**Hand-over after the visit: small rover for classroom sets**

The customer packs robotics sets for a large maker of educational toys, which reopens the price every year. They need a palm-sized four-wheel rover chassis, steered by skidding, which pupils build and then program. Volume is 10,000 kits a year. Our cost should stay under €18 a kit, with tooling spread over three years.

**It must fit**
- The built rover goes into a tray 190 × 115 × 90 mm and weighs at most 180 g without battery and boards.
- The teacher adds a 6 V battery box (65 × 60 × 18 mm, 120 g) and a 50 g controller. Controllers vary, so any two M3 holes 10 to 50 mm apart must find a place.
- The motor driver has two channels of 1.5 A at 6 V. Each channel ends in two pairs of 0.64 mm pins at 2.54 mm pitch.
- Their other sets use the standard 9 g micro servo: case 23 × 12.4 mm, screw holes 28 mm apart, output 5.4 mm off the case's middle, 4.8 mm spline with 21 teeth. One such servo must mount upright at the front, with its output on the rover's centre line. The rover's wheels must also fit that servo.

**It must do**
- Run at 0.35 m/s or more on the level at 6 V, and climb a 15° ramp fully loaded.
- Clear 15 mm, for cables and carpet edges.
- Stay on its wheels when a program reverses it at full speed.
- Survive a pupil holding a wheel still for a few seconds.

**In the classroom**
- Use is indoors, in short runs, on desks and floors.
- Pupils have a small cross-head screwdriver and pliers. A broken drive must be changed without soldering.
- Teachers want pupils to see what turns inside the drives.

## Design

**1. What each wheel has to do**

Rover and load together come to about 0.33 kg, or 3.2 N. That is 0.8 N a wheel, and 1.6 N when one axle carries everything.
- The 15° ramp needs 3.2 × sin 15° = 0.83 N. With 60 mm wheels that is 6 mN m each.
- Skid turning is harder. At a friction of 1 a wheel slips at 0.8 N × 30 mm = 24 mN m, or 48 mN m at the worst load. The drive must give that without strain.

**2. One drive at each wheel**

Two motors with a belt along each side would also work. They need pulleys, belts and two idle axles with bearings, all extra pieces to buy and build. Four equal drives need one set of moulds, used 40,000 times a year, and one spare. I expect them to be cheaper, but neither way is costed yet.

**3. The drive takes the servo's format**

The wheels must fit the servo's spline, so the drive carries the same one. I give it the servo's case and ears too, so one window size serves all five places. The common 70 mm hobby gearmotor weighs about 30 g against 8.5 g here. Four would add 86 g and break the 180 g limit.

**4. Motor and gearing**

The bought motor turns at 23,000 rpm at 6 V, with 1.05 mN m and 0.65 A at stall. Two on one channel draw 1.3 A.
- Four spur stages (10/45, 11/36, 8/31, 8/25) give 178:1, hence 129 rpm and 0.405 m/s.
- At 78% efficiency the wheel gets 0.15 N m at stall. I rate it at 0.05 lasting: twice an even load's 24 mN m, but too near the worst 48, with friction only guessed, to count as shown. Hard turns under load must be run for heat.
- Without the last stage the ratio is 57 and stall about 0.05 N m, so hard turns would nearly stall the motor.

The stages stand on two axes 5.85 mm apart, with the motor 5.5 mm further on, so they fit the 12.4 mm case. Acetal and nylon alternate, so unlike plastics mesh.

A held wheel puts 146 N mm / 4.375 mm = 33 N on the last teeth. Over a 3.6 mm face at module 0.35, with a form factor near 0.32, that is about 83 MPa. Glass-filled nylon bears about 110 when damp, so the output gear is PA6-GF30. The acetal pinion that drives it takes 52 of about 65.

**5. Keeping an overhung wheel straight**

The output's 5 mm journal runs in 1.3 mm of plain bore in the cover's roof. Alone, its 0.1 mm play would let the tread wander about 2 mm each way. A 1.2 mm steel spindle, pressed into the gear, therefore runs in a second bearing almost 11 mm further in, and the wander falls to about 0.2 mm.

A side force of 1.6 N at the tread loads the spindle with about 5 N. At stall the teeth load the journal with about 26 N, or 26 / (5 × 1.3) = 4 MPa. Polycarbonate yields only near 60, so the kit does without eight ball bearings; how fast the glass-filled journal wears its greased bore is to be tested.

**6. A clear case**

Polycarbonate shows the gears and keeps its shape to about 125 °C. At the lasting torque the can may settle near 100 °C, an estimate still to be tested, as is the case's heat to the touch. The case splits in three: gear cover with ears, middle case with motor and spindle bearing, and bottom cover over the soldered tags.

**7. One folded plate carries everything**

A flat plate would need four motor brackets and their screws. Instead, two flanges fold down from a 1.5 mm sheet, 156 × 74 mm, and carry the motor windows.
- In aluminium 5052-H32 it weighs about 50 g. Steel would weigh about 150 g and break the mass limit.
- Axles lie 14.5 mm below the top, and the flanges' lugs end 10.5 mm below the axles. On 60 mm wheels that leaves 19.5 mm of clearance; 50 mm wheels would leave 14.5 and fail.
- At the screw holes a lug keeps 12.5 mm of sheet. Side force and weight together give 1.6 × (30 + 11) / (12.5 × 1.5² / 6) = 14 MPa; the sheet yields near 190.
- The nose window stands 5.4 mm off centre, which puts the servo's output on the centre line.

**8. Battery low, controller high**

The battery lies on the plate between the axles, and only the controller goes on the deck. With both on the deck, the battery would sit 31 mm higher and the whole load only 26 mm ahead of the rear axle, and the nose would lift sooner.

The deck is 70 × 80 × 1 mm, on two 30 mm posts at the rear. Its front is free, so the battery slides in from the nose. Seven long slots and two cross slots, all 3.2 mm wide, take M3 screws. The free cross slot holds any two up to 57 mm apart.

**9. Wheels and tyres**

The wheel is one ABS moulding with five spokes. It is pushed on the spline, which carries the torque, and a screw keeps it there. A ribbed silicone tyre stretches over a rib on the rim, without glue.

**10. Leads**

Each motor has two soldered leads, about 120 mm long, gripped in a notch of the case and ending in a two-way socket. The housing is 5.1 × 2.5 mm and passes any 3.2 mm slot, so the front leads still get through when the servo fills the nose window. On one side the sockets are plugged in reversed.

**Making**
- Base plate: pierced and blanked in a three-station die, then both flanges bent; tumbled and anodised. Windows start 5 mm below the bend, so bending leaves them true.
- Deck: one stroke of a compound die, anodised in the same dye lot.
- Case pieces, gears and wheel: injection moulded, with draft on the case and wheel walls. Gate scars on the four gear wheels lie sunk in dimples.
- Tyre: pressed in silicone round a loose core.
- Bought: motors, pins, screws, nuts, posts, leads with sockets.

**Assembly at the factory**
1. Press the pinion on the motor and the spindle into the output gear.
2. Press the motor into the middle case, turn it over and press in the gear pin.
3. Stack the three gears and the output gear, grease them and push on the gear cover.
4. Solder the leads, lay them in the notch, fit the bottom cover and drive four screws.

**Assembly in class**
1. Screw the posts to the plate.
2. Push each drive outward through its window and fix it with two screws and nuts.
3. Fit tyres, wheels and wheel screws.
4. Add the deck and plug in.

To change a drive, take off its wheel and two screws, and unplug it.

**Check against the brief**
- Tray: met, 170 × 103 × 77.5 mm over tyres, nose and screw heads.
- Mass: met, 147 g specified; a sum by pieces runs to 160 g.
- Battery and controller: met for room and strength; the kit has no screws or straps to hold them. These must be added, unless the customer, still to be asked, supplies them. There are 30 mm under the deck, and even 1.7 N on the deck gives under 20 of 190 MPa at the posts.
- Controller holes: met for two screws. Four in a rectangle fit the long slots only if one spacing is a multiple of 10 mm.
- Driver: met for the pins, by four two-way sockets at 2.54 mm, and at stall, 1.3 A a channel; left to itself, a full-speed reversal briefly draws nearly twice that and misses the limit. I therefore specify a driver that itself limits each channel to 1.5 A, which still covers the 1.3 A at stall; reversal and heat in long turns are to be tested.
- Servo and its wheels: met, with a 23.4 × 12.7 mm window, holes 28 mm apart and the 4.8 mm, 21-tooth spline in each wheel.
- Speed: to be tested with driver and fuses in place. With 6 V at the motors it is 0.405 m/s unloaded; rolling drag takes little of it, but a driver and fuse that together lose more than about 0.7 V would miss the target.
- Ramp: met on torque, 6 of 50 mN m.
- Clearance: met, 19.5 mm once the leads are plugged in; loose, they hang lower.
- Full-speed reversal: met, though the front wheels may hop when the rover switches from backward to forward, the worse way. The loaded centre is about 50 mm up and 45 mm ahead of the rear axle, so the front wheels lift near 0.9 g, which silicone on a clean desk may reach. To topple, the centre must pass over the axle at 30 + √(45² + 20²) = 79 mm, 29 mm higher. Even with perfect grip, the change of 2 × 0.405 = 0.81 m/s raises it by less than 0.81² / (2 × 9.81) × 50² / (50² + 45²) = 0.0185 m, or 18.5 mm, and the wheels drop back.
- Held wheel: missed. The teeth have about a fifth in hand, still to be tested, but there is no clutch or cut-out, so a lasting stall overheats the motor and could burn a pupil. Each motor needs a resettable fuse in one lead, thin enough for the 3.2 mm slots and tested to pass a few seconds' hold and trip before the case gets hot; its resistance costs a little speed. Its rating and its place in the lead are still to be worked out. At the lasting torque it must carry 0.12 A idle + (0.65 - 0.12) / 3 = 0.3 A. Yet it must trip at stall, where a winding 80 °C warmer draws only 0.65 / 1.31 = 0.5 A.
- Visible drive, hand tools, no soldering: met by the see-through case, cross-head screws, nuts that pliers hold, and plugged leads.
- €18: not costed. Pieces, work and tooling over 30,000 kits must be added up before release. The single drive design, plain bearings, folded plate and two-post deck serve it.

Two weak spots remain. The deck's free front edge bends for good under about 8 N; a pupil's hand can press harder, so it needs thicker sheet or a front support. Play and moulding scatter can bring the gears' contact ratio down to about 1.1, and wear lower still, so the drive must first pass a life test under load.

For the customer: the model below still has no fuses, and for the pupils' safety this holds up its release. The driver must have the limit of 1.5 A a channel; one without it is overloaded by a full-speed reversal and can't be used.

design.py (build123d, millimetres) builds the pieces and their assembly, and ends with product, the parts list, where each made piece names the folder of its shop programs. Its other words: bodies: what moves as one, the first standing still; joins: how the copies of a body hold; joints: a tree, each at 0 in the pose drawn; couples: gears, screws, belts and cables; rolls: how it runs on the floor; cables: drawn only; order: each copy with the way it comes from, and how far; show: about six seconds of the product at work; along: threaded on before the wire is fixed; carries: the load of its use; yearly: how many are made in a year; spec: the ratings, loads, sizes and flows of such a product; drives: what moves each axis; tools: tool points with their payload; tolerances: datums, sizes and fits that matter, by piece. Part 1 of 2:

FILE: design.py
"""Four-wheel mini rover chassis: bent base plate, upper deck, four DC gearmotors in micro servo cases, four wheels.

The nose points to -y, the rover's left to +x, and the plate's rear edge lies at y = 0.
"""
import math

from build123d import *


# ---------------------------------------------------------------- base plate
SHEET = 1.5
BEND_R = 1.5
PLATE_L, PLATE_W, PLATE_H = 156, 74, 25
FLANGE_L = 128
STRIP_H = 7.5  # depth of the flange between its lugs
AXLE_DROP = 14.5  # axles below the top face
LUG_Y = (-21.5, -105)  # middles of the rear and the front motor window
LUG_FOOT, LUG_SLOPE, LUG_R, LUG_ROOT_R, LUG_BLEND_R = 33.5, 18, 8, 4, 15
NOSE_W, NOSE_TIP_W, NOSE_KINK_Y = 60, 46, -137.5
NOSE_ROOT_R, NOSE_KINK_R, NOSE_TIP_R = 0.8, 25, 2
PUNCH_R = 0.4  # corners of slots and windows
M3_CLEAR, M2_CLEAR = 3.2, 2.2
CROSS_SLOT_L, CROSS_SLOT_Y = 60, -6.5
NOTCH_W, NOTCH_Y = 10, -13
SLOT_W = M3_CLEAR  # square to each slot: all of them pass an M3 screw (ISO 273, fine)
FAN_Y = (-30, -80)
FAN_X = (28, 9.5)  # middle of a slanted slot at its rear and its front end
PLATE_HOLES = [(20, -78), (15, -85), (15, -109)]  # on both sides
NOSE_SLOT_X, NOSE_SLOT_Y = 21.5, (-136.5, -147.5)  # middle of an arm's end; that end, and the middle of the cross piece
NOSE_SLOT_SLOPE, NOSE_SLOT_R = 20, 1
NOSE_WINDOW_Y = -131.5
WINDOW_L, WINDOW_W, EAR_PITCH = 23.4, 12.7, 28  # the mount of a 9 g micro servo
OUTPUT_OFF = 5.4  # output axis from the middle of case and window

# ---------------------------------------------------------------- upper deck
DECK_W, DECK_L, DECK_T, DECK_R = 70, 80, 1, 5
DECK_SLOTS, DECK_SLOT_PITCH, DECK_SLOT_L = 7, 10, 50
DECK_CROSS_Y = 35.5
STANDOFF_L, STANDOFF_AF, STANDOFF_X = 30, 4.7, 27.5
STANDOFF_THREAD = 8  # depth from each end

# ---------------------------------------------------------------- gearmotor
# Its pieces share one frame: z is the output axis, z = 0 the case's bottom, +x points to the motor.
CASE_L, CASE_W, CASE_R = 23, 12.4, 1.2
WALL, DRAFT = 1, 0.5
SEAM_Z, EAR_Z, EAR_TOP_Z, ROOF_Z, TOWER_Z, TIP_Z = 5.2, 15.5, 18, 22.5, 26.5, 30
EAR_L, EAR_R, EAR_SLIT = 32, 0.6, 1.1
TOWER_D, SMALL_TOWER_D, EDGE_R = 12, 7, 0.4
TOWER_ROOF = 1.5  # its thickness is the length of the output's outer bearing
INSIDE_R, BORE_LEAD = 0.3, 0.1  # inside corners; mouths of the small bores
FLOOR = 1  # of bottom cover and middle case
PILOT_H, PILOT_PLAY, LEAD_IN = 1.2, 0.05, 0.3  # a lip at each end of the middle case stands up into the gear cover
PILOT_GAP = 9  # between the two lips, for the first gear
CRUSH_R, CRUSH = 0.4, 0.05  # crush ribs centre and hold motor and gear cover; how far each presses in
MOTOR_RIB_Y, PILOT_RIB_X = 1.8, 7  # from the middle of motor and case
TONGUE_H, TONGUE_Y = 1, 2.4  # ribs of the middle case reach into the bottom cover
CASE_SCREW_GRID = (20, 9.5)
CASE_SCREW_D, CASE_SCREW_L, CASE_SCREW_CLEAR, CASE_SCREW_PILOT = 1, 18, 1.1, 0.85
CASE_SCREW_HEAD = (1.8, 0.5)
CASE_BOSS_D, HEAD_RECESS_D, HEAD_RECESS_H = 3.15, 2.2, 0.5
WIRE_D, WIRE_GAP, NOTCH_DRAFT = 1.2, 0.1, 5
WIRE_PINCH = 0.2  # the notch grips the insulation and takes a pull off the solder
PIN_D, SPINDLE_D, PIN_L, PIN_PRESS = 1, 1.2, 13, 0.01  # the middle pin is held at both ends; the spindle turns with the output gear
PIN_BORE, SPINDLE_BORE, BORE_BAND = 1.05, 1.25, [-0.03, 0.035]  # of all that runs on them; under and over
PRESS_BAND = [-0.04, 0.025]  # of the holes that take a knurl, which bites at either limit
PIN_ZONE = 0.1  # the middle pin's seats lie within this diameter, taken from the output's bearings
MIDDLE_PIN_Z, SPINDLE_Z, SPINDLE_BOSS_Z = 13.2, 12, 13  # lower ends of the two pins and of the spindle's bearing
PIN_BOSS_D, RIB_T, RIB_H = 3.3, 1, 1.2
COLLAR_SEAT_H, COLLAR_PLAY = 0.3, 0.15  # the second gear sits over its collar until the spindle goes in
KNURL_H, KNURL_TEETH, KNURL_L = 0.03, 12, 2  # on the pins' feet and the motor's shaft
MOTOR_D, MOTOR_FLATS, MOTOR_L, MOTOR_CAP = 10, 8, 12, 1.5  # size M10
MOTOR_BOSS_D, MOTOR_BOSS_H, MOTOR_HOLE_D = 4, 0.5, 4.4  # the boss stands free in the floor's hole
MOTOR_PLAY, MOTOR_END_PLAY = 0.1, 0.2  # a side, between the ribs, where the pocket is narrowest; behind the motor
SHAFT_D, SHAFT_OUT, SHAFT_PRESS = 0.8, 3, 0.01
TAG_Y, TAG_W, TAG_T, TAG_H = 2.8, 1.2, 0.3, 1.3  # the motor's solder tags
SPLINE_D, SPLINE_ROOT_D, SPLINE_TEETH, SPLINE_L = 4.8, 4.3, 21, 3  # micro servo spline, 21 teeth
SPLINE_LAND, SPLINE_PRESS = 0.2, 0.04
JOURNAL_D, BEARING_D, THRUST_D, THRUST_H = 5, 5.1, 6.4, 0.1  # the output runs, greased, in the cover's plain bore
JOURNAL_BAND, BEARING_BAND = [-0.04, 0.035], [-0.05, 0.025]  # under and over
WHEEL_SCREW_D, WHEEL_SCREW_L, WHEEL_SCREW_HEAD, WHEEL_SCREW_PILOT = 2, 6, (4, 1.3), 1.7
TIP_ROOM = 0.5  # under the wheel screw's tip

# Four spur stages, 20 deg: module, then teeth, shift and tip diameter of the pinion and of the wheel. The shifts leave a tenth of a module of backlash, and more in the first mesh.
# The teeth are long: the contact ratios are 1.3 to 1.55 as drawn, and about 1.1 when play and scatter have opened the centres
STAGES = [(0.2, (10, 0.3, 2.54), (45, -0.8, 9.32)),
          (0.25, (11, 0.35, 3.46), (36, -0.59, 9.32)),
          (0.3, (8, 0.4, 3.22), (31, -0.54, 9.78)),
          (0.35, (8, 0.5, 3.78), (25, -0.41, 9.4))]
MIDDLE_X, FIRST_CENTRES = 5.85, 5.5  # from the output to the middle pin, and on to the motor
FIRST_ALLOWANCE = 0.04  # more room under the tips of the first mesh, whose pinion is fast on the motor and cannot give way
PRESSURE_ANGLE = 20
ROOT_CLEAR, PINION_ROOT, WHEEL_ROOT = 0.18, 0.45, 0.7  # under the mate's tips; height of the fully rounded roots; in modules
PINION_Z = (15.5, 17.5)
GEAR_Z = [(15.8, 16.6, 18.4), (17, 18.1, 21.1), (18.5, 20.8, 24.9)]  # underside, top of the wheel, top of the pinion
OUTPUT_WHEEL_Z = (21.2, 24.8)
DIMPLES = [(2.9, 1.6, 0.3), (3.1, 1.6, 0.4), (2.7, 2, 0.5), (2.2, 2, 0.5)]  # each wheel's gate scar lies sunk in its underside: from the axis, across, deep

# ---------------------------------------------------------------- wheel (z is its axis, +z outward, z = 0 its middle)
TYRE_D, WHEEL_W, TYRE_EDGE_R = 60, 8, 1.5
TREAD_RIBS, GROOVE_D = 160, 0.6
TYRE_STRETCH = 1.2  # the bore is drawn as moulded, so much smaller than its seat, and the tread as fitted
RIM_IN_D, RIM_SEAT_D, RIM_EDGE_R = 47.4, 50.2, 0.3
RIM_RIB_D, RIM_RIB_W, RIM_RIB_R = 55.9, 5, 0.8
WHEEL_DRAFT = 1.5
SPOKES, SPOKE_T, SPOKE_ROOT_W, SPOKE_END_W, SPOKE_BLEND_R = 5, 4, 5.8, 4.6, 0.8
SPOKE_EDGE_R, SPOKE_FOOT_R = 0.4, 1.2  # edges of spokes and hub; the blend all round a spoke where it runs into the rim
SPOKE_SLOT = (11.3, 22, 2.2)  # from radius, to radius, width
HUB_D, HUB_BOSS_D = 19.5, 8
HUB_HOLE_D, HUB_HOLE_PITCH = 2.8, 12.7

# ---------------------------------------------------------------- fasteners and sockets
DECK_SCREW = (3, 6, 5.5, 2)  # thread, length, head's diameter and height: JIS B 1111 pan heads
MOTOR_SCREW = (2, 8, 3.5, 1.3)
NUT_AF, NUT_H = 4, 1.6
SOCKET_L, SOCKET_W, SOCKET_T, SOCKET_PITCH = 14, 5.1, 2.5, 2.54  # for a header of 0.64 square pins at 2.54
CONTACT_W, CONTACT_L, SOCKET_MOUTH, SOCKET_FRONT = 1.7, 10, 1, 0.8
LATCH_Z, LATCH_L = 9.5, 1.8

# ---------------------------------------------------------------- worked out
AXLE_Z = TYRE_D / 2
TOP_Z = AXLE_Z + AXLE_DROP
DECK_Z = TOP_Z + STANDOFF_L
DECK_Y = CROSS_SLOT_Y - DECK_CROSS_Y
CASE_X = PLATE_W / 2 - SHEET - EAR_TOP_Z  # the ears lie against the inside of the flange
MOTOR_X = MIDDLE_X + FIRST_CENTRES
MOTOR_Z = EAR_Z - FLOOR  # the motor's front face
POCKET_PLAY = MOTOR_PLAY + (MOTOR_Z - SEAM_Z) * math.tan(math.radians(DRAFT))  # at the pocket's mouth
PARTITION_X = MOTOR_X - MOTOR_FLATS / 2 - POCKET_PLAY - WALL / 2
COLLAR_Z = GEAR_Z[1][0] + COLLAR_SEAT_H  # top of the spindle's bearing
END_X = OUTPUT_OFF - CASE_L / 2  # the case's end beside the output
CASE_SCREWS = [(OUTPUT_OFF + i * CASE_SCREW_GRID[0] / 2, j * CASE_SCREW_GRID[1] / 2) for i in (-1, 1) for j in (-1, 1)]
EAR_HOLES = [(OUTPUT_OFF + i * EAR_PITCH / 2, 0) for i in (-1, 1)]
NOTCH_H = WIRE_D - WIRE_PINCH
PILOT_FLOOR_Z = TIP_Z + SPOKE_T / 2 - WHEEL_SCREW_L - TIP_ROOM  # of the wheel screw's hole
GEAR_BORES = (PIN_BORE, SPINDLE_BORE, PIN_BORE)  # of first, second and third gear
TEETH = [(pinion[0], wheel[0]) for _, pinion, wheel in STAGES]
RATIO = math.prod(wheel / pinion for pinion, wheel in TEETH)
UP = (Align.CENTER, Align.CENTER, Align.MIN)
DOWN = (Align.CENTER, Align.CENTER, Align.MAX)


def tan(degrees):
    return math.tan(math.radians(degrees))


def polar(radius, angle):
    return radius * math.cos(angle), radius * math.sin(angle)


def level(z):
    return Plane.XY.offset(z)


def lead_in(x, z, d, way, size=BORE_LEAD):
    """The chamfer at the mouth of a bore that starts at (x, 0, z) and runs up (1) or down (-1)."""
    return Solid.make_cone(d / 2 + size, d / 2, size, Plane((x, 0, z), z_dir=(0, 0, way)))


def both_sides(half):
    """A closed outline from its corners on the +x side."""
    return [*half, *[(-x, y, r) for x, y, r in reversed(half)]]


def oblong(x, y, across, along, r=PUNCH_R):
    return [(x + i * across / 2, y + j * along / 2, r) for i, j in ((1, -1), (1, 1), (-1, 1), (-1, -1))]


def slot_edge(x, y, slope, edge, at):
    """The point at y = at on one edge (1 or -1) of a slot whose middle runs through (x, y), with that slope dx/dy."""
    return x + slope * (at - y) + edge * SLOT_W / 2 * math.hypot(1, slope), at


def rounded(corners):
    """A face through corners (x, y, radius)."""
    with BuildSketch() as outline:
        with BuildLine():
            Polyline(*[corner[:2] for corner in corners], close=True)
        make_face()
        for x, y, r in corners:
            if r:
                fillet(outline.vertices().sort_by_distance((x, y, 0))[0], r)
    return outline.sketch


# ================================================================ plate and deck
NOSE = [(NOSE_W / 2, -FLANGE_L, NOSE_ROOT_R), (NOSE_W / 2, NOSE_KINK_Y, NOSE_KINK_R), (NOSE_TIP_W / 2, -PLATE_L, NOSE_TIP_R)]
CROSS_SLOT = both_sides([(x, y, PUNCH_R) for x, y in (
    (CROSS_SLOT_L / 2, CROSS_SLOT_Y + M3_CLEAR / 2), (CROSS_SLOT_L / 2, CROSS_SLOT_Y - M3_CLEAR / 2),
    (NOTCH_W / 2, CROSS_SLOT_Y - M3_CLEAR / 2), (NOTCH_W / 2, NOTCH_Y))])
FAN_SLOPE = (FAN_X[0] - FAN_X[1]) / (FAN_Y[0] - FAN_Y[1])
FAN_SLOTS = [[(*slot_edge(side * FAN_X[0], FAN_Y[0], side * FAN_SLOPE, edge, FAN_Y[end]), PUNCH_R) for end, edge in ((0, 1), (0, -1), (1, -1), (1, 1))] for side in (-1, 0, 1)]
NOSE_SLOT = both_sides([(*slot_edge(NOSE_SLOT_X, NOSE_SLOT_Y[0], tan(NOSE_SLOT_SLOPE), edge, y), r) for edge, y, r in (
    (-1, NOSE_SLOT_Y[1] + SLOT_W / 2, NOSE_SLOT_R), (-1, NOSE_SLOT_Y[0], PUNCH_R), (1, NOSE_SLOT_Y[0], PUNCH_R), (1, NOSE_SLOT_Y[1] - SLOT_W / 2, NOSE_SLOT_R))])
NOSE_WINDOW = oblong(-OUTPUT_OFF, NOSE_WINDOW_Y, WINDOW_L, WINDOW_W)  # a fifth servo's output would stand on the centre line
TOP_HOLES = [(side * x, y) for x, y in PLATE_HOLES for side in (-1, 1)]
NOSE_HOLES = [(-OUTPUT_OFF + side * EAR_PITCH / 2, NOSE_WINDOW_Y) for side in (-1, 1)]
LUG_WINDOWS = [oblong(y, -AXLE_DROP, WINDOW_L, WINDOW_W) for y in LUG_Y]  # (y, z), as the holes below
LUG_HOLES = [(y + side * EAR_PITCH / 2, -AXLE_DROP) for y in LUG_Y for side in (-1, 1)]
DECK_OUTLINE = oblong(0, 0, DECK_W, DECK_L, DECK_R)
DECK_LONG_SLOTS = [oblong((k - (DECK_SLOTS - 1) / 2) * DECK_SLOT_PITCH, 0, SLOT_W, DECK_SLOT_L) for k in range(DECK_SLOTS)]
DECK_CROSS_SLOTS = [oblong(0, end * DECK_CROSS_Y, CROSS_SLOT_L, M3_CLEAR) for end in (-1, 1)]


def flange_edge():
    """Corners (y, z, radius) of a flange's free edge, from the tail to the nose."""
    rear, front = LUG_Y
    foot = LUG_FOOT / 2
    root = foot + (PLATE_H - STRIP_H) * tan(LUG_SLOPE)
    return [(0, (-rear - foot) / tan(LUG_SLOPE) - PLATE_H, LUG_BLEND_R),
            (rear + foot, -PLATE_H, LUG_R), (rear - foot, -PLATE_H, LUG_R), (rear - root, -STRIP_H, LUG_ROOT_R),
            (front + root, -STRIP_H, LUG_ROOT_R), (front + foot, -PLATE_H, LUG_R), (front - foot, -PLATE_H, LUG_R),
            (-FLANGE_L, (FLANGE_L + front - foot) / tan(LUG_SLOPE) - PLATE_H, LUG_BLEND_R)]


def make_base_plate():
    """z = 0 is the top face."""
    half, bend = PLATE_W / 2, BEND_R + SHEET
    with BuildPart() as plate:
        with BuildSketch(Plane.XZ):
            add(rounded(both_sides([(half, 0, bend), (half, -PLATE_H, 0), (half - SHEET, -PLATE_H, 0), (half - SHEET, -SHEET, BEND_R)])))
        extrude(amount=FLANGE_L)
        with BuildSketch(Plane.YZ):
            add(rounded([(0, SHEET, 0), *flange_edge(), (-FLANGE_L, SHEET, 0)]))
            for window in LUG_WINDOWS:
                add(rounded(window), mode=Mode.SUBTRACT)
            with Locations(*LUG_HOLES):
                Circle(M2_CLEAR / 2, mode=Mode.SUBTRACT)
        extrude(amount=PLATE_W, both=True, mode=Mode.INTERSECT)
        with BuildSketch():
            add(rounded(both_sides([(half - bend, 0, 0), (half - bend, -FLANGE_L, 0), *NOSE])))
        extrude(amount=SHEET, dir=(0, 0, -1))
        with BuildSketch():
            for opening in (CROSS_SLOT, *FAN_SLOTS, NOSE_SLOT, NOSE_WINDOW):
                add(rounded(opening))
            with Locations(*TOP_HOLES):
                Circle(M3_CLEAR / 2)
            with Locations(*NOSE_HOLES):
                Circle(M2_CLEAR / 2)
        extrude(amount=SHEET, dir=(0, 0, -1), mode=Mode.SUBTRACT)
    return plate.part


def make_upper_deck():
    with BuildPart() as deck:
        with BuildSketch():
            add(rounded(DECK_OUTLINE))
            for slot in (*DECK_LONG_SLOTS, *DECK_CROSS_SLOTS):
                add(rounded(slot), mode=Mode.SUBTRACT)
        extrude(amount=DECK_T, dir=(0, 0, 1))
    return deck.part


# ================================================================ gearmotor case
def case_outline(inset=0):
    with BuildSketch() as outline:
        with Locations((OUTPUT_OFF, 0)):
            RectangleRounded(CASE_L - 2 * inset, CASE_W - 2 * inset, CASE_R - inset)
    return outline.sketch


def case_room(inset=0):
    """The inside of the case between its four screw bosses."""
    with BuildSketch() as room:
        with Locations((OUTPUT_OFF, 0)):
            Rectangle(CASE_L - 2 * (WALL + inset), CASE_W - 2 * (WALL + inset))
        with Locations(*CASE_SCREWS):
            Circle(CASE_BOSS_D / 2 + inset, mode=Mode.SUBTRACT)
    return room.sketch


def room_part(start, end):
    """The case's inside from x = start to x = end."""
    with BuildSketch() as part:
        add(case_room())
        with Locations(((start + end) / 2, 0)):
            Rectangle(end - start, CASE_W, mode=Mode.INTERSECT)
    return part.sketch


def motor_pocket(start, play):
    """The pocket's mouth: it follows the can's round sides and its outer flat, and is square toward x = start."""
    radius, end = MOTOR_D / 2 + play, MOTOR_X + MOTOR_FLATS / 2 + play
    corner = math.sqrt(radius ** 2 - (end - MOTOR_X) ** 2)
    with BuildSketch() as pocket:
        with BuildLine():
            Polyline((MOTOR_X, radius), (start, radius), (start, -radius), (MOTOR_X, -radius))
            RadiusArc((MOTOR_X, -radius), (end, -corner), -radius)
            Line((end, -corner), (end, corner))
            RadiusArc((end, corner), (MOTOR_X, radius), -radius)
        make_face()
    return pocket.sketch


def tower_outline(inset=0):
    with BuildSketch() as tower:
        Circle(TOWER_D / 2 - inset)
        with Locations((MIDDLE_X, 0)):
            Circle(SMALL_TOWER_D / 2 - inset)
    return tower.sketch


def wire_notch():
    """In (y, z): the two wires leave side by side, under the seam."""
    half = WIRE_D + WIRE_GAP
    return rounded(both_sides([(half + NOTCH_H * tan(NOTCH_DRAFT), SEAM_Z, 0), (half, SEAM_Z - NOTCH_H, LEAD_IN)]))


def make_gear_cover():
    tower_room_z = ROOF_Z - 2 * WALL
    with BuildPart() as cover:
        with BuildSketch(level(EAR_Z)):
            add(case_outline())
        extrude(amount=ROOF_Z - EAR_Z, taper=DRAFT)
        fillet(cover.edges().group_by(Axis.Z)[-1], EDGE_R / 2)
        with BuildSketch(level(ROOF_Z - EDGE_R)):
            add(tower_outline())
        extrude(amount=TOWER_Z - ROOF_Z + EDGE_R, taper=DRAFT)
        fillet(cover.edges().group_by(Axis.Z)[-1], EDGE_R)
        with BuildSketch(level(EAR_Z)):
            with Locations((OUTPUT_OFF, 0)):
                RectangleRounded(EAR_L, CASE_W, EAR_R)
        extrude(amount=EAR_TOP_Z - EAR_Z, taper=DRAFT)
        with BuildSketch(level(EAR_Z)):
            with Locations(*EAR_HOLES):
                Circle(M2_CLEAR / 2)
            with Locations((OUTPUT_OFF, 0)), GridLocations(EAR_L, 0, 2, 1):
                Rectangle(EAR_L - EAR_PITCH, EAR_SLIT)
        extrude(amount=EAR_TOP_Z - EAR_Z, mode=Mode.SUBTRACT)
        # room for the gears
        with BuildSketch(level(EAR_Z)):
            add(case_room())
        extrude(amount=ROOF_Z - WALL - EAR_Z, taper=DRAFT, mode=Mode.SUBTRACT)
        fillet(cover.edges(Select.LAST).group_by(Axis.Z)[-1], INSIDE_R)
        with BuildSketch(level(tower_room_z)):
            add(tower_outline(WALL))
        extrude(amount=TOWER_Z - TOWER_ROOF - tower_room_z, taper=DRAFT, mode=Mode.SUBTRACT)
        for x, d, lead in ((0, BEARING_D, 2 * BORE_LEAD), (MIDDLE_X, PIN_BORE, LEAD_IN)):  # output's bearing, middle pin's seat
            with Locations((x, 0, TOWER_Z - TOWER_ROOF)):
                Cylinder(d / 2, TOWER_ROOF, align=UP, mode=Mode.SUBTRACT)
            add(lead_in(x, TOWER_Z - TOWER_ROOF, d, 1, lead), mode=Mode.SUBTRACT)
        with Locations(*[(x, y, EAR_Z) for x, y in CASE_SCREWS]):
            Cylinder(CASE_SCREW_PILOT / 2, HEAD_RECESS_H + CASE_SCREW_L + CASE_SCREW_D - EAR_Z, align=UP, mode=Mode.SUBTRACT)
    return cover.part


def make_middle_case():
    """Open toward the bottom cover."""
    tongue_z, rib_h = SEAM_Z - TONGUE_H, MOTOR_Z - SEAM_Z - WALL
    with BuildPart() as case:
        with BuildSketch(level(SEAM_Z)):
            add(case_outline())
        extrude(amount=EAR_Z - SEAM_Z, taper=DRAFT)
        # the gear cover is pushed over two lips, whose ribs centre it and keep it on until the screws are in
        with BuildSketch(level(EAR_Z)):
            add(case_room(PILOT_PLAY))
            add(case_room(PILOT_PLAY + WALL), mode=Mode.SUBTRACT)
            with Locations((MIDDLE_X, 0)):
                Rectangle(PILOT_GAP, CASE_W, mode=Mode.SUBTRACT)
        extrude(amount=PILOT_H)
        chamfer(case.edges().group_by(Axis.Z)[-1], LEAD_IN)
        sunk = WALL + CRUSH_R - CRUSH
        with BuildSketch(level(EAR_Z)), Locations((OUTPUT_OFF, 0)):
            with GridLocations(2 * PILOT_RIB_X, CASE_W - 2 * sunk, 2, 2):
                Circle(CRUSH_R)
            with GridLocations(CASE_L - 2 * sunk, 0, 2, 1):
                Circle(CRUSH_R)
        extrude(amount=PILOT_H - LEAD_IN, taper=2 * DRAFT)
        with BuildSketch(level(SEAM_Z)):
            add(room_part(END_X, PARTITION_X - WALL / 2))
            with Locations((END_X + WALL, 0)), GridLocations(0, 2 * TONGUE_Y + WALL, 1, 2):
                Rectangle(2 * (WALL + PILOT_PLAY), 2 * WALL, mode=Mode.SUBTRACT)  # roots of the end tongues
        extrude(amount=MOTOR_Z - SEAM_Z, dir=(0, 0, 1), taper=DRAFT, mode=Mode.SUBTRACT)
        fillet(case.edges(Select.LAST).group_by(Axis.Z)[-1], INSIDE_R)
        with BuildSketch(level(tongue_z)):
            with Locations((PARTITION_X, 0)):
                Rectangle(WALL, CASE_W - 2 * (WALL + PILOT_PLAY))
            with Locations(*[(END_X + 1.5 * WALL + PILOT_PLAY, y) for y in (-TONGUE_Y, TONGUE_Y)]):
                Rectangle(WALL, WALL)
        extrude(amount=TONGUE_H)
        chamfer(case.edges().group_by(Axis.Z)[0], LEAD_IN)
        # a cross of ribs ties the spindle's bearing to the walls: it takes the tilt of the overhung wheel
        with BuildSketch(level(MOTOR_Z)):
            Rectangle(RIB_T, CASE_W - WALL)
            with Locations((END_X + WALL / 2, 0)):
                Rectangle(PARTITION_X - END_X - WALL / 2, RIB_T, align=(Align.MIN, Align.CENTER))
        extrude(amount=-RIB_H, taper=DRAFT)
        # bosses for the two pins, and a collar on each for the gear that rests there
        for x, foot_z, collar_z in ((0, SPINDLE_BOSS_Z, COLLAR_Z), (MIDDLE_X, MIDDLE_PIN_Z - WALL, GEAR_Z[0][0])):
            with BuildSketch(level(MOTOR_Z)):
                with Locations((x, 0)):
                    Circle(PIN_BOSS_D / 2)
            extrude(amount=foot_z - MOTOR_Z, taper=2 * DRAFT)
            with BuildSketch(level(EAR_Z)):
                with Locations((x, 0)):
                    Circle(PIN_BOSS_D / 2)
                if x != MIDDLE_X:
                    with Locations((MIDDLE_X, 0)):
                        Circle(STAGES[0][2][2] / 2 + COLLAR_PLAY, mode=Mode.SUBTRACT)  # the first gear's teeth pass here
            extrude(amount=collar_z - EAR_Z)
        for x, d, low, top in ((0, SPINDLE_BORE, SPINDLE_BOSS_Z, COLLAR_Z), (MIDDLE_X, PIN_D - PIN_PRESS, MIDDLE_PIN_Z, GEAR_Z[0][0])):
            with Locations((x, 0, low)):
                Cylinder(d / 2, top - low, align=UP, mode=Mode.SUBTRACT)
            add(lead_in(x, top, d, -1), mode=Mode.SUBTRACT)
        # the motor is pressed in between six ribs, which alone locate it
        with BuildSketch(level(SEAM_Z)):
            add(motor_pocket(PARTITION_X + WALL / 2, POCKET_PLAY))
        extrude(amount=MOTOR_Z - SEAM_Z, taper=DRAFT, mode=Mode.SUBTRACT)
        with BuildSketch(level(MOTOR_Z)), Locations((MOTOR_X, 0)):
            with GridLocations(MOTOR_FLATS + 2 * (CRUSH_R - CRUSH), 2 * MOTOR_RIB_Y, 2, 2):
                Circle(CRUSH_R)
            with GridLocations(0, MOTOR_D + 2 * (CRUSH_R - CRUSH), 1, 2):
                Circle(CRUSH_R)
        extrude(amount=-rib_h, taper=DRAFT)
        with Locations((MOTOR_X, 0, MOTOR_Z)):
            Cylinder(MOTOR_HOLE_D / 2, FLOOR, align=UP, mode=Mode.SUBTRACT)
        add(lead_in(MOTOR_X, MOTOR_Z, MOTOR_HOLE_D, 1, LEAD_IN), mode=Mode.SUBTRACT)
        with BuildSketch(level(EAR_Z)):
            with Locations(*CASE_SCREWS):
                Circle(CASE_SCREW_CLEAR / 2)
        extrude(amount=SEAM_Z - EAR_Z, taper=-DRAFT, mode=Mode.SUBTRACT)
    return case.part


def make_bottom_cover():
    with BuildPart() as cover:
        with BuildSketch(level(SEAM_Z)):
            add(case_outline())
        extrude(amount=-SEAM_Z, taper=DRAFT)
        fillet(cover.edges().group_by(Axis.Z)[0], EDGE_R)
        with BuildSketch(level(SEAM_Z)):
            add(room_part(END_X, PARTITION_X + WALL))
            add(motor_pocket(PARTITION_X, (CASE_W - MOTOR_D) / 2 - WALL))
        extrude(amount=FLOOR - SEAM_Z, taper=DRAFT, mode=Mode.SUBTRACT)
        fillet(cover.edges(Select.LAST).group_by(Axis.Z)[0], INSIDE_R)
        # two pads keep the motor from backing out of its ribs
        with BuildSketch(level(FLOOR)):
            with Locations((MOTOR_X, 0)), GridLocations(MOTOR_FLATS - WALL, 0, 2, 1):
                Rectangle(2 * WALL, WALL)
        extrude(amount=MOTOR_Z - MOTOR_L - MOTOR_END_PLAY - FLOOR)
        with BuildSketch(Plane.YZ.offset(END_X)):
            add(wire_notch())
        extrude(amount=1.5 * WALL, both=True, mode=Mode.SUBTRACT)
        with BuildSketch():
            with Locations((OUTPUT_OFF, 0)), GridLocations(CASE_SCREW_GRID[0] + HEAD_RECESS_D, CASE_SCREW_GRID[1] + HEAD_RECESS_D, 2, 2):
                RectangleRounded(2 * HEAD_RECESS_D, 2 * HEAD_RECESS_D, HEAD_RECESS_D / 2)
        extrude(amount=HEAD_RECESS_H, mode=Mode.SUBTRACT)
        with Locations(*CASE_SCREWS):
            Cylinder(CASE_SCREW_CLEAR / 2, SEAM_Z, align=UP, mode=Mode.SUBTRACT)
    return cover.part


# ================================================================ gears
def involute_teeth(stage, gear, mate, root_round):
    """A spur gear's outline, with a tooth on +x; its roots clear the mate's tips."""
    module, (teeth, shift, tip_d) = STAGES[stage][0], gear
    alpha = math.radians(PRESSURE_ANGLE)
    base, tip = module * teeth / 2 * math.cos(alpha), tip_d / 2
    root = (MIDDLE_X if stage else FIRST_CENTRES - FIRST_ALLOWANCE) - mate[2] / 2 - ROOT_CLEAR * module
    thickness = math.pi / 2 + 2 * shift * math.tan(alpha)

    def half_angle(radius):
        roll = math.acos(min(base / radius, 1))
        return thickness / teeth + math.tan(alpha) - alpha - math.tan(roll) + roll

    foot = root + root_round * module
    start = max(base, foot)
    radii = [start + (tip - start) * (k / 4) ** 2 for k in range(5)]
    edges, step = [], math.tau / teeth
    for k in range(teeth):
        middle = k * step
        rising, falling = ([polar(r, middle + way * half_angle(r)) for r in radii] for way in (-1, 1))
        edges += [Edge.make_spline([Vector(p) for p in flank]) for flank in (rising, falling)]
        edges.append(Edge.make_three_point_arc(rising[-1], polar(tip, middle), falling[-1]))
        edges.append(Edge.make_three_point_arc(polar(foot, middle + half_angle(foot)), polar(root, middle + step / 2), polar(foot, middle + step - half_angle(foot))))
        if foot < base:
            edges += [Edge.make_line(polar(foot, middle + way * half_angle(foot)), flank[0]) for way, flank in ((-1, rising), (1, falling))]
    return Face(Wire(edges))


def pinion_teeth(stage):
    _, pinion, wheel = STAGES[stage]
    return involute_teeth(stage, pinion, wheel, PINION_ROOT)


def wheel_teeth(stage):
    _, pinion, wheel = STAGES[stage]
    return involute_teeth(stage, wheel, pinion, WHEEL_ROOT)


def gate_dimple(stage, z):
    """The hollow round the gate in that stage's wheel, whose underside lies at z."""
    x, d, depth = DIMPLES[stage]
    return Solid.make_cone(d / 2, d / 2 - depth / 3, depth, Plane((x, 0, z)))


def spline_outline(under=0):
    """The output's serrations, smaller by `under` on the diameter."""
    step, corners = math.tau / SPLINE_TEETH, []
    land = SPLINE_LAND / SPLINE_D
    for k in range(SPLINE_TEETH):
        for diameter, middle in ((SPLINE_D, k * step), (SPLINE_ROOT_D, (k + 0.5) * step)):
            corners += [polar((diameter - under) / 2, middle + way * land) for way in (-1, 1)]
    return Face(Wire.make_polygon(corners))


def make_motor_pinion():
    low, top = PINION_Z
    with BuildPart() as pinion:
        with BuildSketch(level(low)):
            add(pinion_teeth(0))
            Circle((SHAFT_D - SHAFT_PRESS) / 2, mode=Mode.SUBTRACT)
        extrude(amount=top - low, dir=(0, 0, 1))
        add(lead_in(0, low, SHAFT_D - SHAFT_PRESS, 1), mode=Mode.SUBTRACT)
    return pinion.part


def compound_gear(stage):
    """The wheel of that stage, and on it the pinion of the next."""
    low, step, top = GEAR_Z[stage]
    with BuildPart() as gear:
        with BuildSketch(level(low)):
            add(wheel_teeth(stage))
        extrude(amount=step - low, dir=(0, 0, 1))
        with BuildSketch(level(step)):
            add(pinion_teeth(stage + 1))
        extrude(amount=top - step, dir=(0, 0, 1))
        with Locations((0, 0, top)):
            Hole(GEAR_BORES[stage] / 2)
        add([lead_in(0, low, GEAR_BORES[stage], 1, 2 * BORE_LEAD), gate_dimple(stage, low)], mode=Mode.SUBTRACT)
    return gear.part


def make_first_gear():
    return compound_gear(0)


def make_second_gear():
    """It turns on the output's spindle, which comes in from above."""
    low, _, top = GEAR_Z[1]
    with BuildPart() as gear:
        add(compound_gear(1))
        add(lead_in(0, low, PIN_BOSS_D + 2 * COLLAR_PLAY, 1, COLLAR_SEAT_H), mode=Mode.SUBTRACT)  # seat for the collar
        add(lead_in(0, top, SPINDLE_BORE, -1), mode=Mode.SUBTRACT)
    return gear.part


def make_third_gear():
    return compound_gear(2)


def make_output_gear():
    """The spindle is pressed into its underside, down to the floor of the seat."""
    low, top = OUTPUT_WHEEL_Z
    with BuildPart() as gear:
        with BuildSketch(level(TIP_Z - SPLINE_L)):
            add(spline_outline())
        extrude(amount=SPLINE_L, dir=(0, 0, 1))
        with Locations((0, 0, TIP_Z)):
            Cone(SPLINE_D / 2 - LEAD_IN + SPLINE_L, SPLINE_D / 2 - LEAD_IN, SPLINE_L, align=DOWN, mode=Mode.INTERSECT)  # leads the wheel on
        with BuildSketch(level(low)):
            add(wheel_teeth(3))
        extrude(amount=top - low, dir=(0, 0, 1))
        with Locations((0, 0, top)):
            Cylinder(THRUST_D / 2, THRUST_H, align=UP)
            Cylinder(JOURNAL_D / 2, TIP_Z - SPLINE_L - top, align=UP)
        with Locations((0, 0, low)):
            Cylinder((SPINDLE_D - PIN_PRESS) / 2, SPINDLE_Z + PIN_L - low, align=UP, mode=Mode.SUBTRACT)
        with Locations((0, 0, TIP_Z)):
            Cylinder(WHEEL_SCREW_PILOT / 2, TIP_Z - PILOT_FLOOR_Z, align=DOWN, mode=Mode.SUBTRACT)
        add([lead_in(0, low, SPINDLE_D - PIN_PRESS, 1), lead_in(0, TIP_Z, WHEEL_SCREW_PILOT, -1, LEAD_IN), gate_dimple(3, low)], mode=Mode.SUBTRACT)
    return gear.part


# ================================================================ wheel and tyre
def rim_section(stretch=0):
    """The rim's seat and rib as corners (radius, z, corner radius) on the +z side, from the rib inward."""
    lean = tan(WHEEL_DRAFT)
    rib, seat = (RIM_RIB_D - stretch) / 2, (RIM_SEAT_D - stretch) / 2
    return [(rib - lean * RIM_RIB_W / 2, RIM_RIB_W / 2, RIM_RIB_R), (seat, RIM_RIB_W / 2, 0), (seat - lean * (WHEEL_W - RIM_RIB_W) / 2, WHEEL_W / 2, RIM_EDGE_R + stretch / 2)]


def both_faces(half):
    return [*half, *[(r, -z, corner) for r, z, corner in reversed(half) if z]]


def make_wheel():
    inner, (slot_from, slot_to, slot_w) = RIM_IN_D / 2, SPOKE_SLOT
    with BuildPart() as wheel:
        with BuildSketch() as star:
            Circle(HUB_D / 2)
            with PolarLocations(0, SPOKES):
                Polygon((0, -SPOKE_ROOT_W / 2), (RIM_SEAT_D / 2, -SPOKE_END_W / 2), (RIM_SEAT_D / 2, SPOKE_END_W / 2), (0, SPOKE_ROOT_W / 2), align=None)
            fillet([v for v in star.vertices() if math.hypot(v.X, v.Y) < inner], SPOKE_BLEND_R)
        extrude(amount=SPOKE_T / 2, both=True, taper=WHEEL_DRAFT)
        levels = wheel.edges().group_by(Axis.Z)
        fillet([edge for edge in levels[0] + levels[-1] if math.hypot(edge.center().X, edge.center().Y) < inner], SPOKE_EDGE_R)
        with BuildSketch(Plane.XZ):
            add(rounded(both_faces([(RIM_RIB_D / 2, 0, 0), *rim_section(), (inner + tan(WHEEL_DRAFT) * WHEEL_W / 2, WHEEL_W / 2, RIM_EDGE_R), (inner, 0, 0)])))
        revolve(axis=Axis.Z)
        fillet(wheel.edges(Select.NEW), SPOKE_FOOT_R)
        with BuildSketch():
            with PolarLocations((slot_from + slot_to) / 2, SPOKES):
                RectangleRounded(slot_to - slot_from, slot_w, slot_w / 3)
            with GridLocations(0, HUB_HOLE_PITCH, 1, 2):
                Circle(HUB_HOLE_D / 2)
        extrude(amount=SPOKE_T / 2, both=True, taper=-WHEEL_DRAFT, mode=Mode.SUBTRACT)
        Cone(HUB_BOSS_D / 2 - tan(WHEEL_DRAFT) * SPLINE_L, HUB_BOSS_D / 2, SPLINE_L, align=DOWN)
        with BuildSketch():
            add(spline_outline(SPLINE_PRESS))
        extrude(amount=SPLINE_L, dir=(0, 0, -1), mode=Mode.SUBTRACT)
        add(lead_in(0, -SPLINE_L, SPLINE_ROOT_D - 2 * SPLINE_PRESS, 1, LEAD_IN + BORE_LEAD), mode=Mode.SUBTRACT)
        Cylinder(M2_CLEAR / 2, SPOKE_T / 2, align=UP, mode=Mode.SUBTRACT)
    return wheel.part


def make_tyre():
    with BuildPart() as tyre:
        with BuildSketch(Plane.XZ):
            add(rounded(both_faces([((RIM_RIB_D - TYRE_STRETCH) / 2, 0, 0), *rim_section(TYRE_STRETCH), (TYRE_D / 2, WHEEL_W / 2, TYRE_EDGE_R)])))
        revolve(axis=Axis.Z)
        with PolarLocations(TYRE_D / 2, TREAD_RIBS, start_angle=180 / TREAD_RIBS):
            Cylinder(GROOVE_D / 2, WHEEL_W, mode=Mode.SUBTRACT)
    return tyre.part


# ================================================================ bought parts
def motor_section():
    with BuildSketch() as section:
        Circle(MOTOR_D / 2)
        Rectangle(MOTOR_FLATS, 2 * MOTOR_D, mode=Mode.INTERSECT)
    return section.sketch


def make_motor_can():
    """z = 0 is the front face, for the motor's can, end cap and shaft."""
    with BuildPart() as can:
        with BuildSketch():
            add(motor_section())
        extrude(amount=MOTOR_CAP - MOTOR_L)
        chamfer(can.edges().group_by(Axis.Z)[-1], LEAD_IN)
        Cylinder(MOTOR_BOSS_D / 2, MOTOR_BOSS_H, align=UP)
        Hole((SHAFT_D + PILOT_PLAY) / 2)
    return can.part


def make_motor_end_cap():
    with BuildPart() as cap:
        with BuildSketch(level(-MOTOR_L)):
            add(motor_section())
        extrude(amount=MOTOR_CAP)
        with Locations((0, 0, -MOTOR_L)):
            Cylinder(MOTOR_BOSS_D / 2 - MOTOR_BOSS_H, MOTOR_BOSS_H, align=DOWN)  # rear bearing
            Cylinder((SHAFT_D + PILOT_PLAY) / 2, MOTOR_CAP, align=UP, mode=Mode.SUBTRACT)
    return cap.part


def make_motor_terminal():
    with BuildPart() as tag:
        Box(TAG_T, TAG_W, TAG_H, align=DOWN)
        fillet(tag.edges().filter_by(Axis.X).group_by(Axis.Z)[0], TAG_W / 3)
    return tag.part


def knurled_rod(d, length):
    """Stands on z = 0, with a straight knurl on its foot."""
    with BuildPart() as rod:
        with Locations((0, 0, KNURL_L)):
            Cylinder(d / 2, length - KNURL_L, align=UP)
        chamfer(rod.edges().group_by(Axis.Z)[-1], d / 10)
        with BuildSketch():
            Polygon(*[polar(d / 2 + (-KNURL_H if k % 2 else KNURL_H), k * math.pi / KNURL_TEETH) for k in range(2 * KNURL_TEETH)], align=None)
        extrude(amount=KNURL_L)
        Cone(0.4 * d, 0.4 * d + length, length, align=UP, mode=Mode.INTERSECT)
    return rod.part


def make_motor_shaft():
    with BuildPart() as shaft:
        with Locations(Location((0, 0, SHAFT_OUT), (180, 0, 0))):
            add(knurled_rod(SHAFT_D, SHAFT_OUT + MOTOR_L - PILOT_PLAY))
    return shaft.part


def make_gear_pin():
    return knurled_rod(PIN_D, PIN_L)


def make_spindle():
    return knurled_rod(SPINDLE_D, PIN_L)


def pan_screw(d, length, head_d, head_h, pointed=False):
    """Cross recess; the head bears on z = 0."""
    tip_r, tip_l = (0.1 * d, 0.8 * d) if pointed else (0.38 * d, 0.12 * d)
    with BuildPart() as screw:
        with BuildSketch(Plane.XZ):
            with BuildLine():
                Polyline((0.3 * head_d, head_h), (0, head_h), (0, -length), (tip_r, -length), (d / 2, tip_l - length), (d / 2, 0), (head_d / 2, 0), (head_d / 2, 0.45 * head_h))
                RadiusArc((head_d / 2, 0.45 * head_h), (0.3 * head_d, head_h), -0.8 * head_h)
            make_face()
        revolve(axis=Axis.Z)
        for plane in (Plane.XZ, Plane.YZ):
            with BuildSketch(plane):
                Polygon((0.27 * head_d, head_h), (-0.27 * head_d, head_h), (-0.1 * head_d, 0.25 * head_h), (0.1 * head_d, 0.25 * head_h), align=None)
            extrude(amount=0.06 * head_d, both=True, mode=Mode.SUBTRACT)
    return screw.part


def make_deck_screw():
    return pan_screw(*DECK_SCREW)


def make_motor_screw():
    return pan_screw(*MOTOR_SCREW)


def make_wheel_screw():
    return pan_screw(WHEEL_SCREW_D, WHEEL_SCREW_L, *WHEEL_SCREW_HEAD)


def make_case_screw():
    return pan_screw(CASE_SCREW_D, CASE_SCREW_L, *CASE_SCREW_HEAD, pointed=True)


def hexagon_bar(across_flats, length):
    """With turned ends, which cut the hexagon's corners; the flats face +x and -x."""
    with BuildPart() as bar:
        Cylinder(0.59 * across_flats, length, align=UP)
        chamfer(bar.edges().filter_by(GeomType.CIRCLE), 0.08 * across_flats)
        with BuildSketch():
            RegularPolygon(across_flats / 2, 6, major_radius=False, rotation=30)
        extrude(amount=length, mode=Mode.INTERSECT)
    return bar.part


def make_motor_nut():
    with BuildPart() as nut:
        add(hexagon_bar(NUT_AF, NUT_H))
        Hole(MOTOR_SCREW[0] / 2)
    return nut.part


def make_standoff():
    with BuildPart() as standoff:
        add(hexagon_bar(STANDOFF_AF, STANDOFF_L))
        with Locations((0, 0, 0), (0, 0, STANDOFF_L - STANDOFF_THREAD)):
            Cylinder(DECK_SCREW[0] / 2, STANDOFF_THREAD, align=UP, mode=Mode.SUBTRACT)
    return standoff.part


def make_socket_housing():
    """The wires enter at z = 0; the two ways lie side by side along x."""
    with BuildPart() as housing:
        Box(SOCKET_W, SOCKET_T, SOCKET_L, align=UP)
        with GridLocations(SOCKET_PITCH, 0, 2, 1):
            Box(CONTACT_W, CONTACT_W, SOCKET_L - SOCKET_FRONT, align=UP, mode=Mode.SUBTRACT)
            Box(SOCKET_MOUTH, SOCKET_MOUTH, SOCKET_L, align=UP, mode=Mode.SUBTRACT)
            with Locations((0, SOCKET_T / 2, LATCH_Z)):
                Box(CONTACT_W, SOCKET_T / 2, LATCH_L, mode=Mode.SUBTRACT)  # window of the contact's latch
    return housing.part


def make_socket_contact():
    with BuildPart() as contact:
        with Locations((0, 0, SOCKET_L - SOCKET_FRONT)):
            Box(CONTACT_W, CONTACT_W, CONTACT_L, align=DOWN)
            Box(SOCKET_MOUTH, SOCKET_MOUTH, CONTACT_L / 2, align=DOWN, mode=Mode.SUBTRACT)
    return contact.part


# ================================================================ where everything stands
# name, side (+1 left), middle of its window, the way (in y) from output to motor, a spoke's angle above forward
CORNERS = [("front left", 1, LUG_Y[1], 1, 16), ("front right", -1, LUG_Y[1], 1, 2), ("rear right", -1, LUG_Y[0], -1, -4), ("rear left", 1, LUG_Y[0], -1, 116)]
FRAMES = [Plane((side * CASE_X, y - inward * OUTPUT_OFF, AXLE_Z), x_dir=(0, inward, 0), z_dir=(side, 0, 0)) for _, side, y, inward, _ in CORNERS]
SHAFT_X = [MOTOR_X, MIDDLE_X, 0, MIDDLE_X, 0]  # of pinion, first, second and third gear, output gear


def train_angles(corner):
    """The angles of pinion, three compound gears and output gear at which their teeth mesh."""
    _, side, _, inward, spoke = corner
    angles = [(180 if inward > 0 else 0) - side * spoke]
    for stage in (3, 2, 1, 0):
        pinion, wheel = TEETH[stage]
        toward = 0 if SHAFT_X[stage] > SHAFT_X[stage + 1] else 180
        angles.insert(0, toward + 180 + (180 - wheel * (angles[0] - toward)) % 360 / pinion)
    return angles


def in_drives(*spots, turn=(0, 0, 0)):
    """These places of the gearmotor's frame, in all four gearmotors."""
    return [frame.location * Location(spot, turn) for frame in FRAMES for spot in spots]


def on_shafts(shaft, z=0, turn=(0, 0, 0)):
    return [frame.location * Location((SHAFT_X[shaft], 0, z), (0, 0, train_angles(corner)[shaft])) * Rotation(*turn) for frame, corner in zip(FRAMES, CORNERS)]

# The leads hang free in loops, 120 long: through the nose window and the tail's notch they reach a driver on the deck's front half.
# For each: its way outside the case, then the socket's wire end, the way it points, and the way across its two contacts
LEADS = [
    ([(22.5, -125, 30.5), (22, -135.5, 32.5), (16, -140.5, 36), (9.5, -137, 39.5), (9, -128, 40), (11.5, -120, 37.5), (14, -114.5, 30), (11, -114.5, 22),
      (5, -122, 20), (7, -130, 28.5), (16.5, -131.5, 29.5), (20.5, -131, 22)], (19.5, -131.3, 16.5), (-0.3, -0.4, -1), (-1, 0.7, 0)),
    ([(-21, -125, 30), (-19, -133.5, 28.5), (-14, -135.5, 25.5), (-8.5, -131, 24.5), (-9, -124.5, 24), (-14.5, -119, 21), (-14.5, -111, 19), (-3.5, -98, 11.5),
      (3, -108, 17), (-9, -121.5, 20), (-10, -128, 16)], (-10, -131, 13), (0, -0.8, -0.6), (0.3, -0.6, 0.8)),
    ([(-17.5, 0.5, 32.5), (-17.5, 6, 28.5), (-21, 5, 22.5), (-24, -3, 22), (-17, -6.5, 29), (-14, 4.5, 34), (-22, 7.5, 27.5), (-26.5, 0, 26),
      (-26.5, -4, 32), (-25, -0.5, 37.5), (-25, 7.5, 35)], (-28, 8, 19), (-0.3, 0.2, -1), (1, 0, 0)),
    ([(21.5, 0, 29), (16, 6, 25.5), (14, 11.5, 20.5), (19, 12, 15), (23, 5, 15), (18.5, -5.5, 17), (15.5, -16, 11), (5, -22, 8),
      (-0.5, -12, 8.5), (8, -5.5, 10)], (15.5, 0, 10.5), (1, 1, 0.1), (0, 0, 1)),
]
SOCKETS = [Plane(at, x_dir=Vector(way).cross(Vector(across)).cross(Vector(way)), z_dir=way) for _, at, way, across in LEADS]

if __name__ == "__main__":
    deck_screw, motor_screw, wheel_screw, case_screw = make_deck_screw(), make_motor_screw(), make_wheel_screw(), make_case_screw()
    standoff, nut, pin, spindle = make_standoff(), make_motor_nut(), make_gear_pin(), make_spindle()
    can, end_cap, terminal, shaft = make_motor_can(), make_motor_end_cap(), make_motor_terminal(), make_motor_shaft()
    gear_cover, middle_case, bottom_cover = make_gear_cover(), make_middle_case(), make_bottom_cover()
    pinion, first_gear, second_gear, third_gear, output_gear = make_motor_pinion(), make_first_gear(), make_second_gear(), make_third_gear(), make_output_gear()
    wheel, tyre, housing, contact = make_wheel(), make_tyre(), make_socket_housing(), make_socket_contact()
    posts, flipped = (-STANDOFF_X, STANDOFF_X), (180, 0, 0)
    assembly = Compound(children=[
        Location((0, 0, TOP_Z)) * make_base_plate(),  # Base plate-1
        Location((0, DECK_Y, DECK_Z)) * make_upper_deck(),  # Upper deck-1
        *[Location((x, CROSS_SLOT_Y, TOP_Z)) * standoff for x in posts],  # Standoff
        *[Location((x, CROSS_SLOT_Y, TOP_Z - SHEET), flipped) * deck_screw for x in posts],  # Deck screw
        *[Location((x, CROSS_SLOT_Y, DECK_Z + DECK_T)) * deck_screw for x in posts],  # Deck screw
        *[place * gear_cover for place in in_drives((0, 0, 0))],  # Gear cover
        *[place * middle_case for place in in_drives((0, 0, 0))],  # Middle case
        *[place * bottom_cover for place in in_drives((0, 0, 0))],  # Bottom cover
        *[place * case_screw for place in in_drives(*[(x, y, HEAD_RECESS_H) for x, y in CASE_SCREWS], turn=flipped)],  # Case screw
        *[place * pin for place in in_drives((MIDDLE_X, 0, MIDDLE_PIN_Z))],  # Gear pin
        *[place * spindle for place in on_shafts(4, SPINDLE_Z + PIN_L, flipped)],  # Spindle
        *[place * can for place in in_drives((MOTOR_X, 0, MOTOR_Z))],  # Motor can
        *[place * end_cap for place in in_drives((MOTOR_X, 0, MOTOR_Z))],  # Motor end cap
        *[place * terminal for place in in_drives(*[(MOTOR_X, y, MOTOR_Z - MOTOR_L) for y in (TAG_Y, -TAG_Y)])],  # Motor terminal
        *[place * shaft for place in on_shafts(0, MOTOR_Z)],  # Motor shaft
        *[place * pinion for place in on_shafts(0)],  # Motor pinion
        *[place * first_gear for place in on_shafts(1)],  # First gear
        *[place * second_gear for place in on_shafts(2)],  # Second gear
        *[place * third_gear for place in on_shafts(3)],  # Third gear
        *[place * output_gear for place in on_shafts(4)],  # Output gear
        *[place * motor_screw for place in in_drives(*[(x, y, EAR_TOP_Z + SHEET) for x, y in EAR_HOLES])],  # Motor screw
        *[place * nut for place in in_drives(*[(x, y, EAR_Z - NUT_H) for x, y in EAR_HOLES])],  # Motor nut
        *[place * wheel for place in on_shafts(4, TIP_Z)],  # Wheel
        *[place * tyre for place in on_shafts(4, TIP_Z)],  # Tyre
        *[place * wheel_screw for place in on_shafts(4, TIP_Z + SPOKE_T / 2)],  # Wheel screw
        *[socket.location * housing for socket in SOCKETS],  # Socket housing
        *[socket.location * Location((way * SOCKET_PITCH / 2, 0, 0)) * contact for socket in SOCKETS for way in (-1, 1)],  # Socket contact
    ])


# ================================================================ the product
def copies(piece, n, each=1):
    """The names of a piece's copies at corner n (1 to 4)."""
    return [f"{piece}-{(n - 1) * each + k + 1}" for k in range(each)]


def bought_pin(d):
    return {"bought": f"knurled pin {d} x {PIN_L}, hardened and ground, straight knurl {KNURL_L} long at one end", "material": "steel", "finish": "steel"}


def bought_screw(kind, d, length, pitch):
    return {"bought": f"{kind}{d} x {length}", "material": "steel", "finish": "nickel", "threads": [{"male": True, "d": d, "pitch": pitch, "from": [0, 0, 0], "to": [0, 0, -length]}]}


def wire(n, pole):
    """From a motor's solder tag, along the bottom cover, out through its notch and on to a socket's contact."""
    frame, socket, bends = FRAMES[n - 1], SOCKETS[n - 1], LEADS[n - 1][0]
    side, tag_z, notch_z = pole * (WIRE_D + WIRE_GAP) / 2, MOTOR_Z - MOTOR_L - TAG_H + WIRE_D / 2, SEAM_Z - NOTCH_H / 2
    inside = [(MOTOR_X - TAG_T / 2, pole * TAG_Y, tag_z), (PARTITION_X, pole * TAG_Y, tag_z), (END_X + 2 * WALL, side, notch_z), (END_X - WALL, side, notch_z)]
    points, ways = [frame.from_local_coords(spot) for spot in inside], [-frame.x_dir] * len(inside)
    middle, across = [frame.from_local_coords((END_X - WALL, 0, notch_z)), *map(Vector, bends), socket.origin], frame.y_dir
    for before, here, after in zip(middle, middle[1:], middle[2:]):  # the pair lies side by side, without twist
        way = ((after - here).normalized() + (here - before).normalized()).normalized()
        across = (across - way * across.dot(way)).normalized()
        points.append(here + across * side)
        ways.append(way)
    contact_x = math.copysign(SOCKET_PITCH / 2, pole * across.dot(socket.x_dir))
    points += [socket.from_local_coords((contact_x, 0, z)) for z in (0, SOCKET_L - SOCKET_FRONT - CONTACT_L)]
    ways += [socket.z_dir] * 2
    return {"d": WIRE_D, "finish": "red plastic" if pole > 0 else "black plastic", "through": [["chassis", list(p), list(w)] for p, w in zip(points, ways)]}


def corner_steps(n):
    """One gearmotor is built aside and bolted into its window."""
    out, inboard = list(FRAMES[n - 1].z_dir), list(-FRAMES[n - 1].z_dir)
    stack = [{"put": [name], "from": out, "travel": 16} for name in (f"First gear-{n}", f"Second gear-{n}", f"Third gear-{n}", f"@output {n}", f"Gear cover-{n}")]
    return [
        {"group": f"motor {n}", "steps": [
            {"put": copies("Motor can", n) + copies("Motor end cap", n) + copies("Motor terminal", n, 2) + copies("Motor shaft", n)},
            {"put": copies("Motor pinion", n), "from": out, "travel": 5}]},  # pressed with the shaft's rear end backed
        {"group": f"output {n}", "steps": [{"put": copies("Output gear", n)}, {"put": copies("Spindle", n), "from": inboard, "travel": 6}]},
        {"group": f"gearmotor {n}", "steps": [
            {"put": copies("Middle case", n)},
            {"put": [f"@motor {n}"], "from": inboard, "travel": 16},  # its ribs hold the motor while the case is turned gear side up
            {"put": copies("Gear pin", n), "from": out, "travel": 15},
            *stack,  # the gear cover sits fast on its ribs while the case is turned back
            {"put": copies("Bottom cover", n), "from": inboard, "travel": 8},
            {"put": copies("Case screw", n, 4), "from": inboard, "travel": 20}]},
        {"put": [f"@gearmotor {n}"], "path": [list(-14 * FRAMES[n - 1].z_dir), [0, 0, -30]]},
        {"put": copies("Motor screw", n, 2), "from": out, "travel": 15},
        {"put": copies("Motor nut", n, 2), "from": inboard, "travel": 5},
        {"group": f"socket {n}", "steps": [{"put": copies("Socket housing", n) + copies("Socket contact", n, 2)}]},
        {"put": [f"@socket {n}"], "from": [0, 0, -1], "travel": 20}]


def wheel_steps(n):
    out = list(FRAMES[n - 1].z_dir)
    return [
        {"group": f"wheel {n}", "steps": [{"put": copies("Wheel", n)}, {"put": copies("Tyre", n), "from": out, "travel": 10}]},
        {"put": [f"@wheel {n}"], "from": out, "travel": 15},
        {"put": copies("Wheel screw", n), "from": out, "travel": 10}]


NAMES = {n: corner[0] for n, corner in enumerate(CORNERS, 1)}
SHAFTS = ["rotor", "first gear", "second gear", "third gear", "wheel"]
SHAFT_PIECES = [["Motor pinion", "Motor shaft"], ["First gear"], ["Second gear"], ["Third gear"], ["Output gear", "Spindle", "Wheel", "Tyre", "Wheel screw"]]
MOTOR_RPM, MOTOR_STALL, GEAR_EFFICIENCY = 23000, 1.05, 0.78
STALL = round(MOTOR_STALL * RATIO * GEAR_EFFICIENCY / 1000, 2)  # N m at the wheel
MOTOR = f"brushed DC motor M10, 6 V, {MOTOR_RPM} rpm, stall {MOTOR_STALL} mN m at 0.65 A, knurled shaft, with varistor suppression ring"
CELLS_Y = -70  # middle of the buyer's battery box
SOCKET = "crimp socket 1x2, 2.54 mm pitch, 3 A"
CASE_BLUE, ORANGE = "#2a3aa8 translucent plastic", "#f0602a anodised"

product = {
    "name": "Four-wheel mini rover chassis (skid-steer robot kit)",
    "yearly": 10000,
    "pieces": {
        "Base plate": {"folder": "base_plate", "material": "aluminium 5052-H32", "finish": ORANGE},
        "Upper deck": {"folder": "upper_deck", "material": "aluminium 5052-H32", "finish": ORANGE},
        "Gear cover": {"folder": "gear_cover", "material": "PC", "finish": CASE_BLUE},
        "Middle case": {"folder": "middle_case", "material": "PC", "finish": CASE_BLUE},
        "Bottom cover": {"folder": "bottom_cover", "material": "PC", "finish": CASE_BLUE},
        "Motor pinion": {"folder": "motor_pinion", "material": "PA6", "finish": "white plastic"},
        "First gear": {"folder": "first_gear", "material": "acetal (POM)", "finish": "white plastic"},
        "Second gear": {"folder": "second_gear", "material": "PA6", "finish": "white plastic"},
        "Third gear": {"folder": "third_gear", "material": "acetal (POM)", "finish": "white plastic"},
        "Output gear": {"folder": "output_gear", "material": "PA6-GF30", "finish": "white plastic"},
        "Wheel": {"folder": "wheel", "material": "ABS", "finish": "black plastic"},
        "Tyre": {"folder": "tyre", "material": "silicone", "finish": "black rubber"},
        "Motor can": {"bought": MOTOR, "material": "steel", "finish": "nickel", "grams": 3.4},
        "Motor end cap": {"bought": MOTOR, "material": "PA6", "finish": "black plastic", "grams": 0.15},
        "Motor terminal": {"bought": MOTOR, "material": "phosphor bronze", "finish": "tin"},
        "Motor shaft": {"bought": MOTOR, "material": "steel", "finish": "steel"},
        "Gear pin": bought_pin(PIN_D),
        "Spindle": bought_pin(SPINDLE_D),
        "Case screw": bought_screw("micro tapping screw, low pan head, cross recess, ", CASE_SCREW_D, CASE_SCREW_L, -0.3),
        "Wheel screw": bought_screw("pan head tapping screw for plastics, blunt tip, cross recess, ", WHEEL_SCREW_D, WHEEL_SCREW_L, -0.63),
        "Motor screw": bought_screw("pan head screw, cross recess, JIS B 1111, M", *MOTOR_SCREW[:2], 0.4),
        "Motor nut": {"bought": "ISO4032 M2"},
        "Deck screw": bought_screw("pan head screw, cross recess, JIS B 1111, M", *DECK_SCREW[:2], 0.5),
        "Standoff": {"bought": f"hexagon standoff M3 x {STANDOFF_L}, female-female, {STANDOFF_AF} across flats, brass", "material": "brass", "finish": "brass", "grams": 3.9,
                     "threads": [{"male": False, "d": 3, "pitch": 0.5, "from": [0, 0, z], "to": [0, 0, abs(z - STANDOFF_THREAD)]} for z in (0, STANDOFF_L)]},
        "Socket housing": {"bought": SOCKET, "material": "PA6", "finish": "black plastic", "grams": 0.12},
        "Socket contact": {"bought": SOCKET, "material": "brass", "finish": "tin", "grams": 0.06},
    },
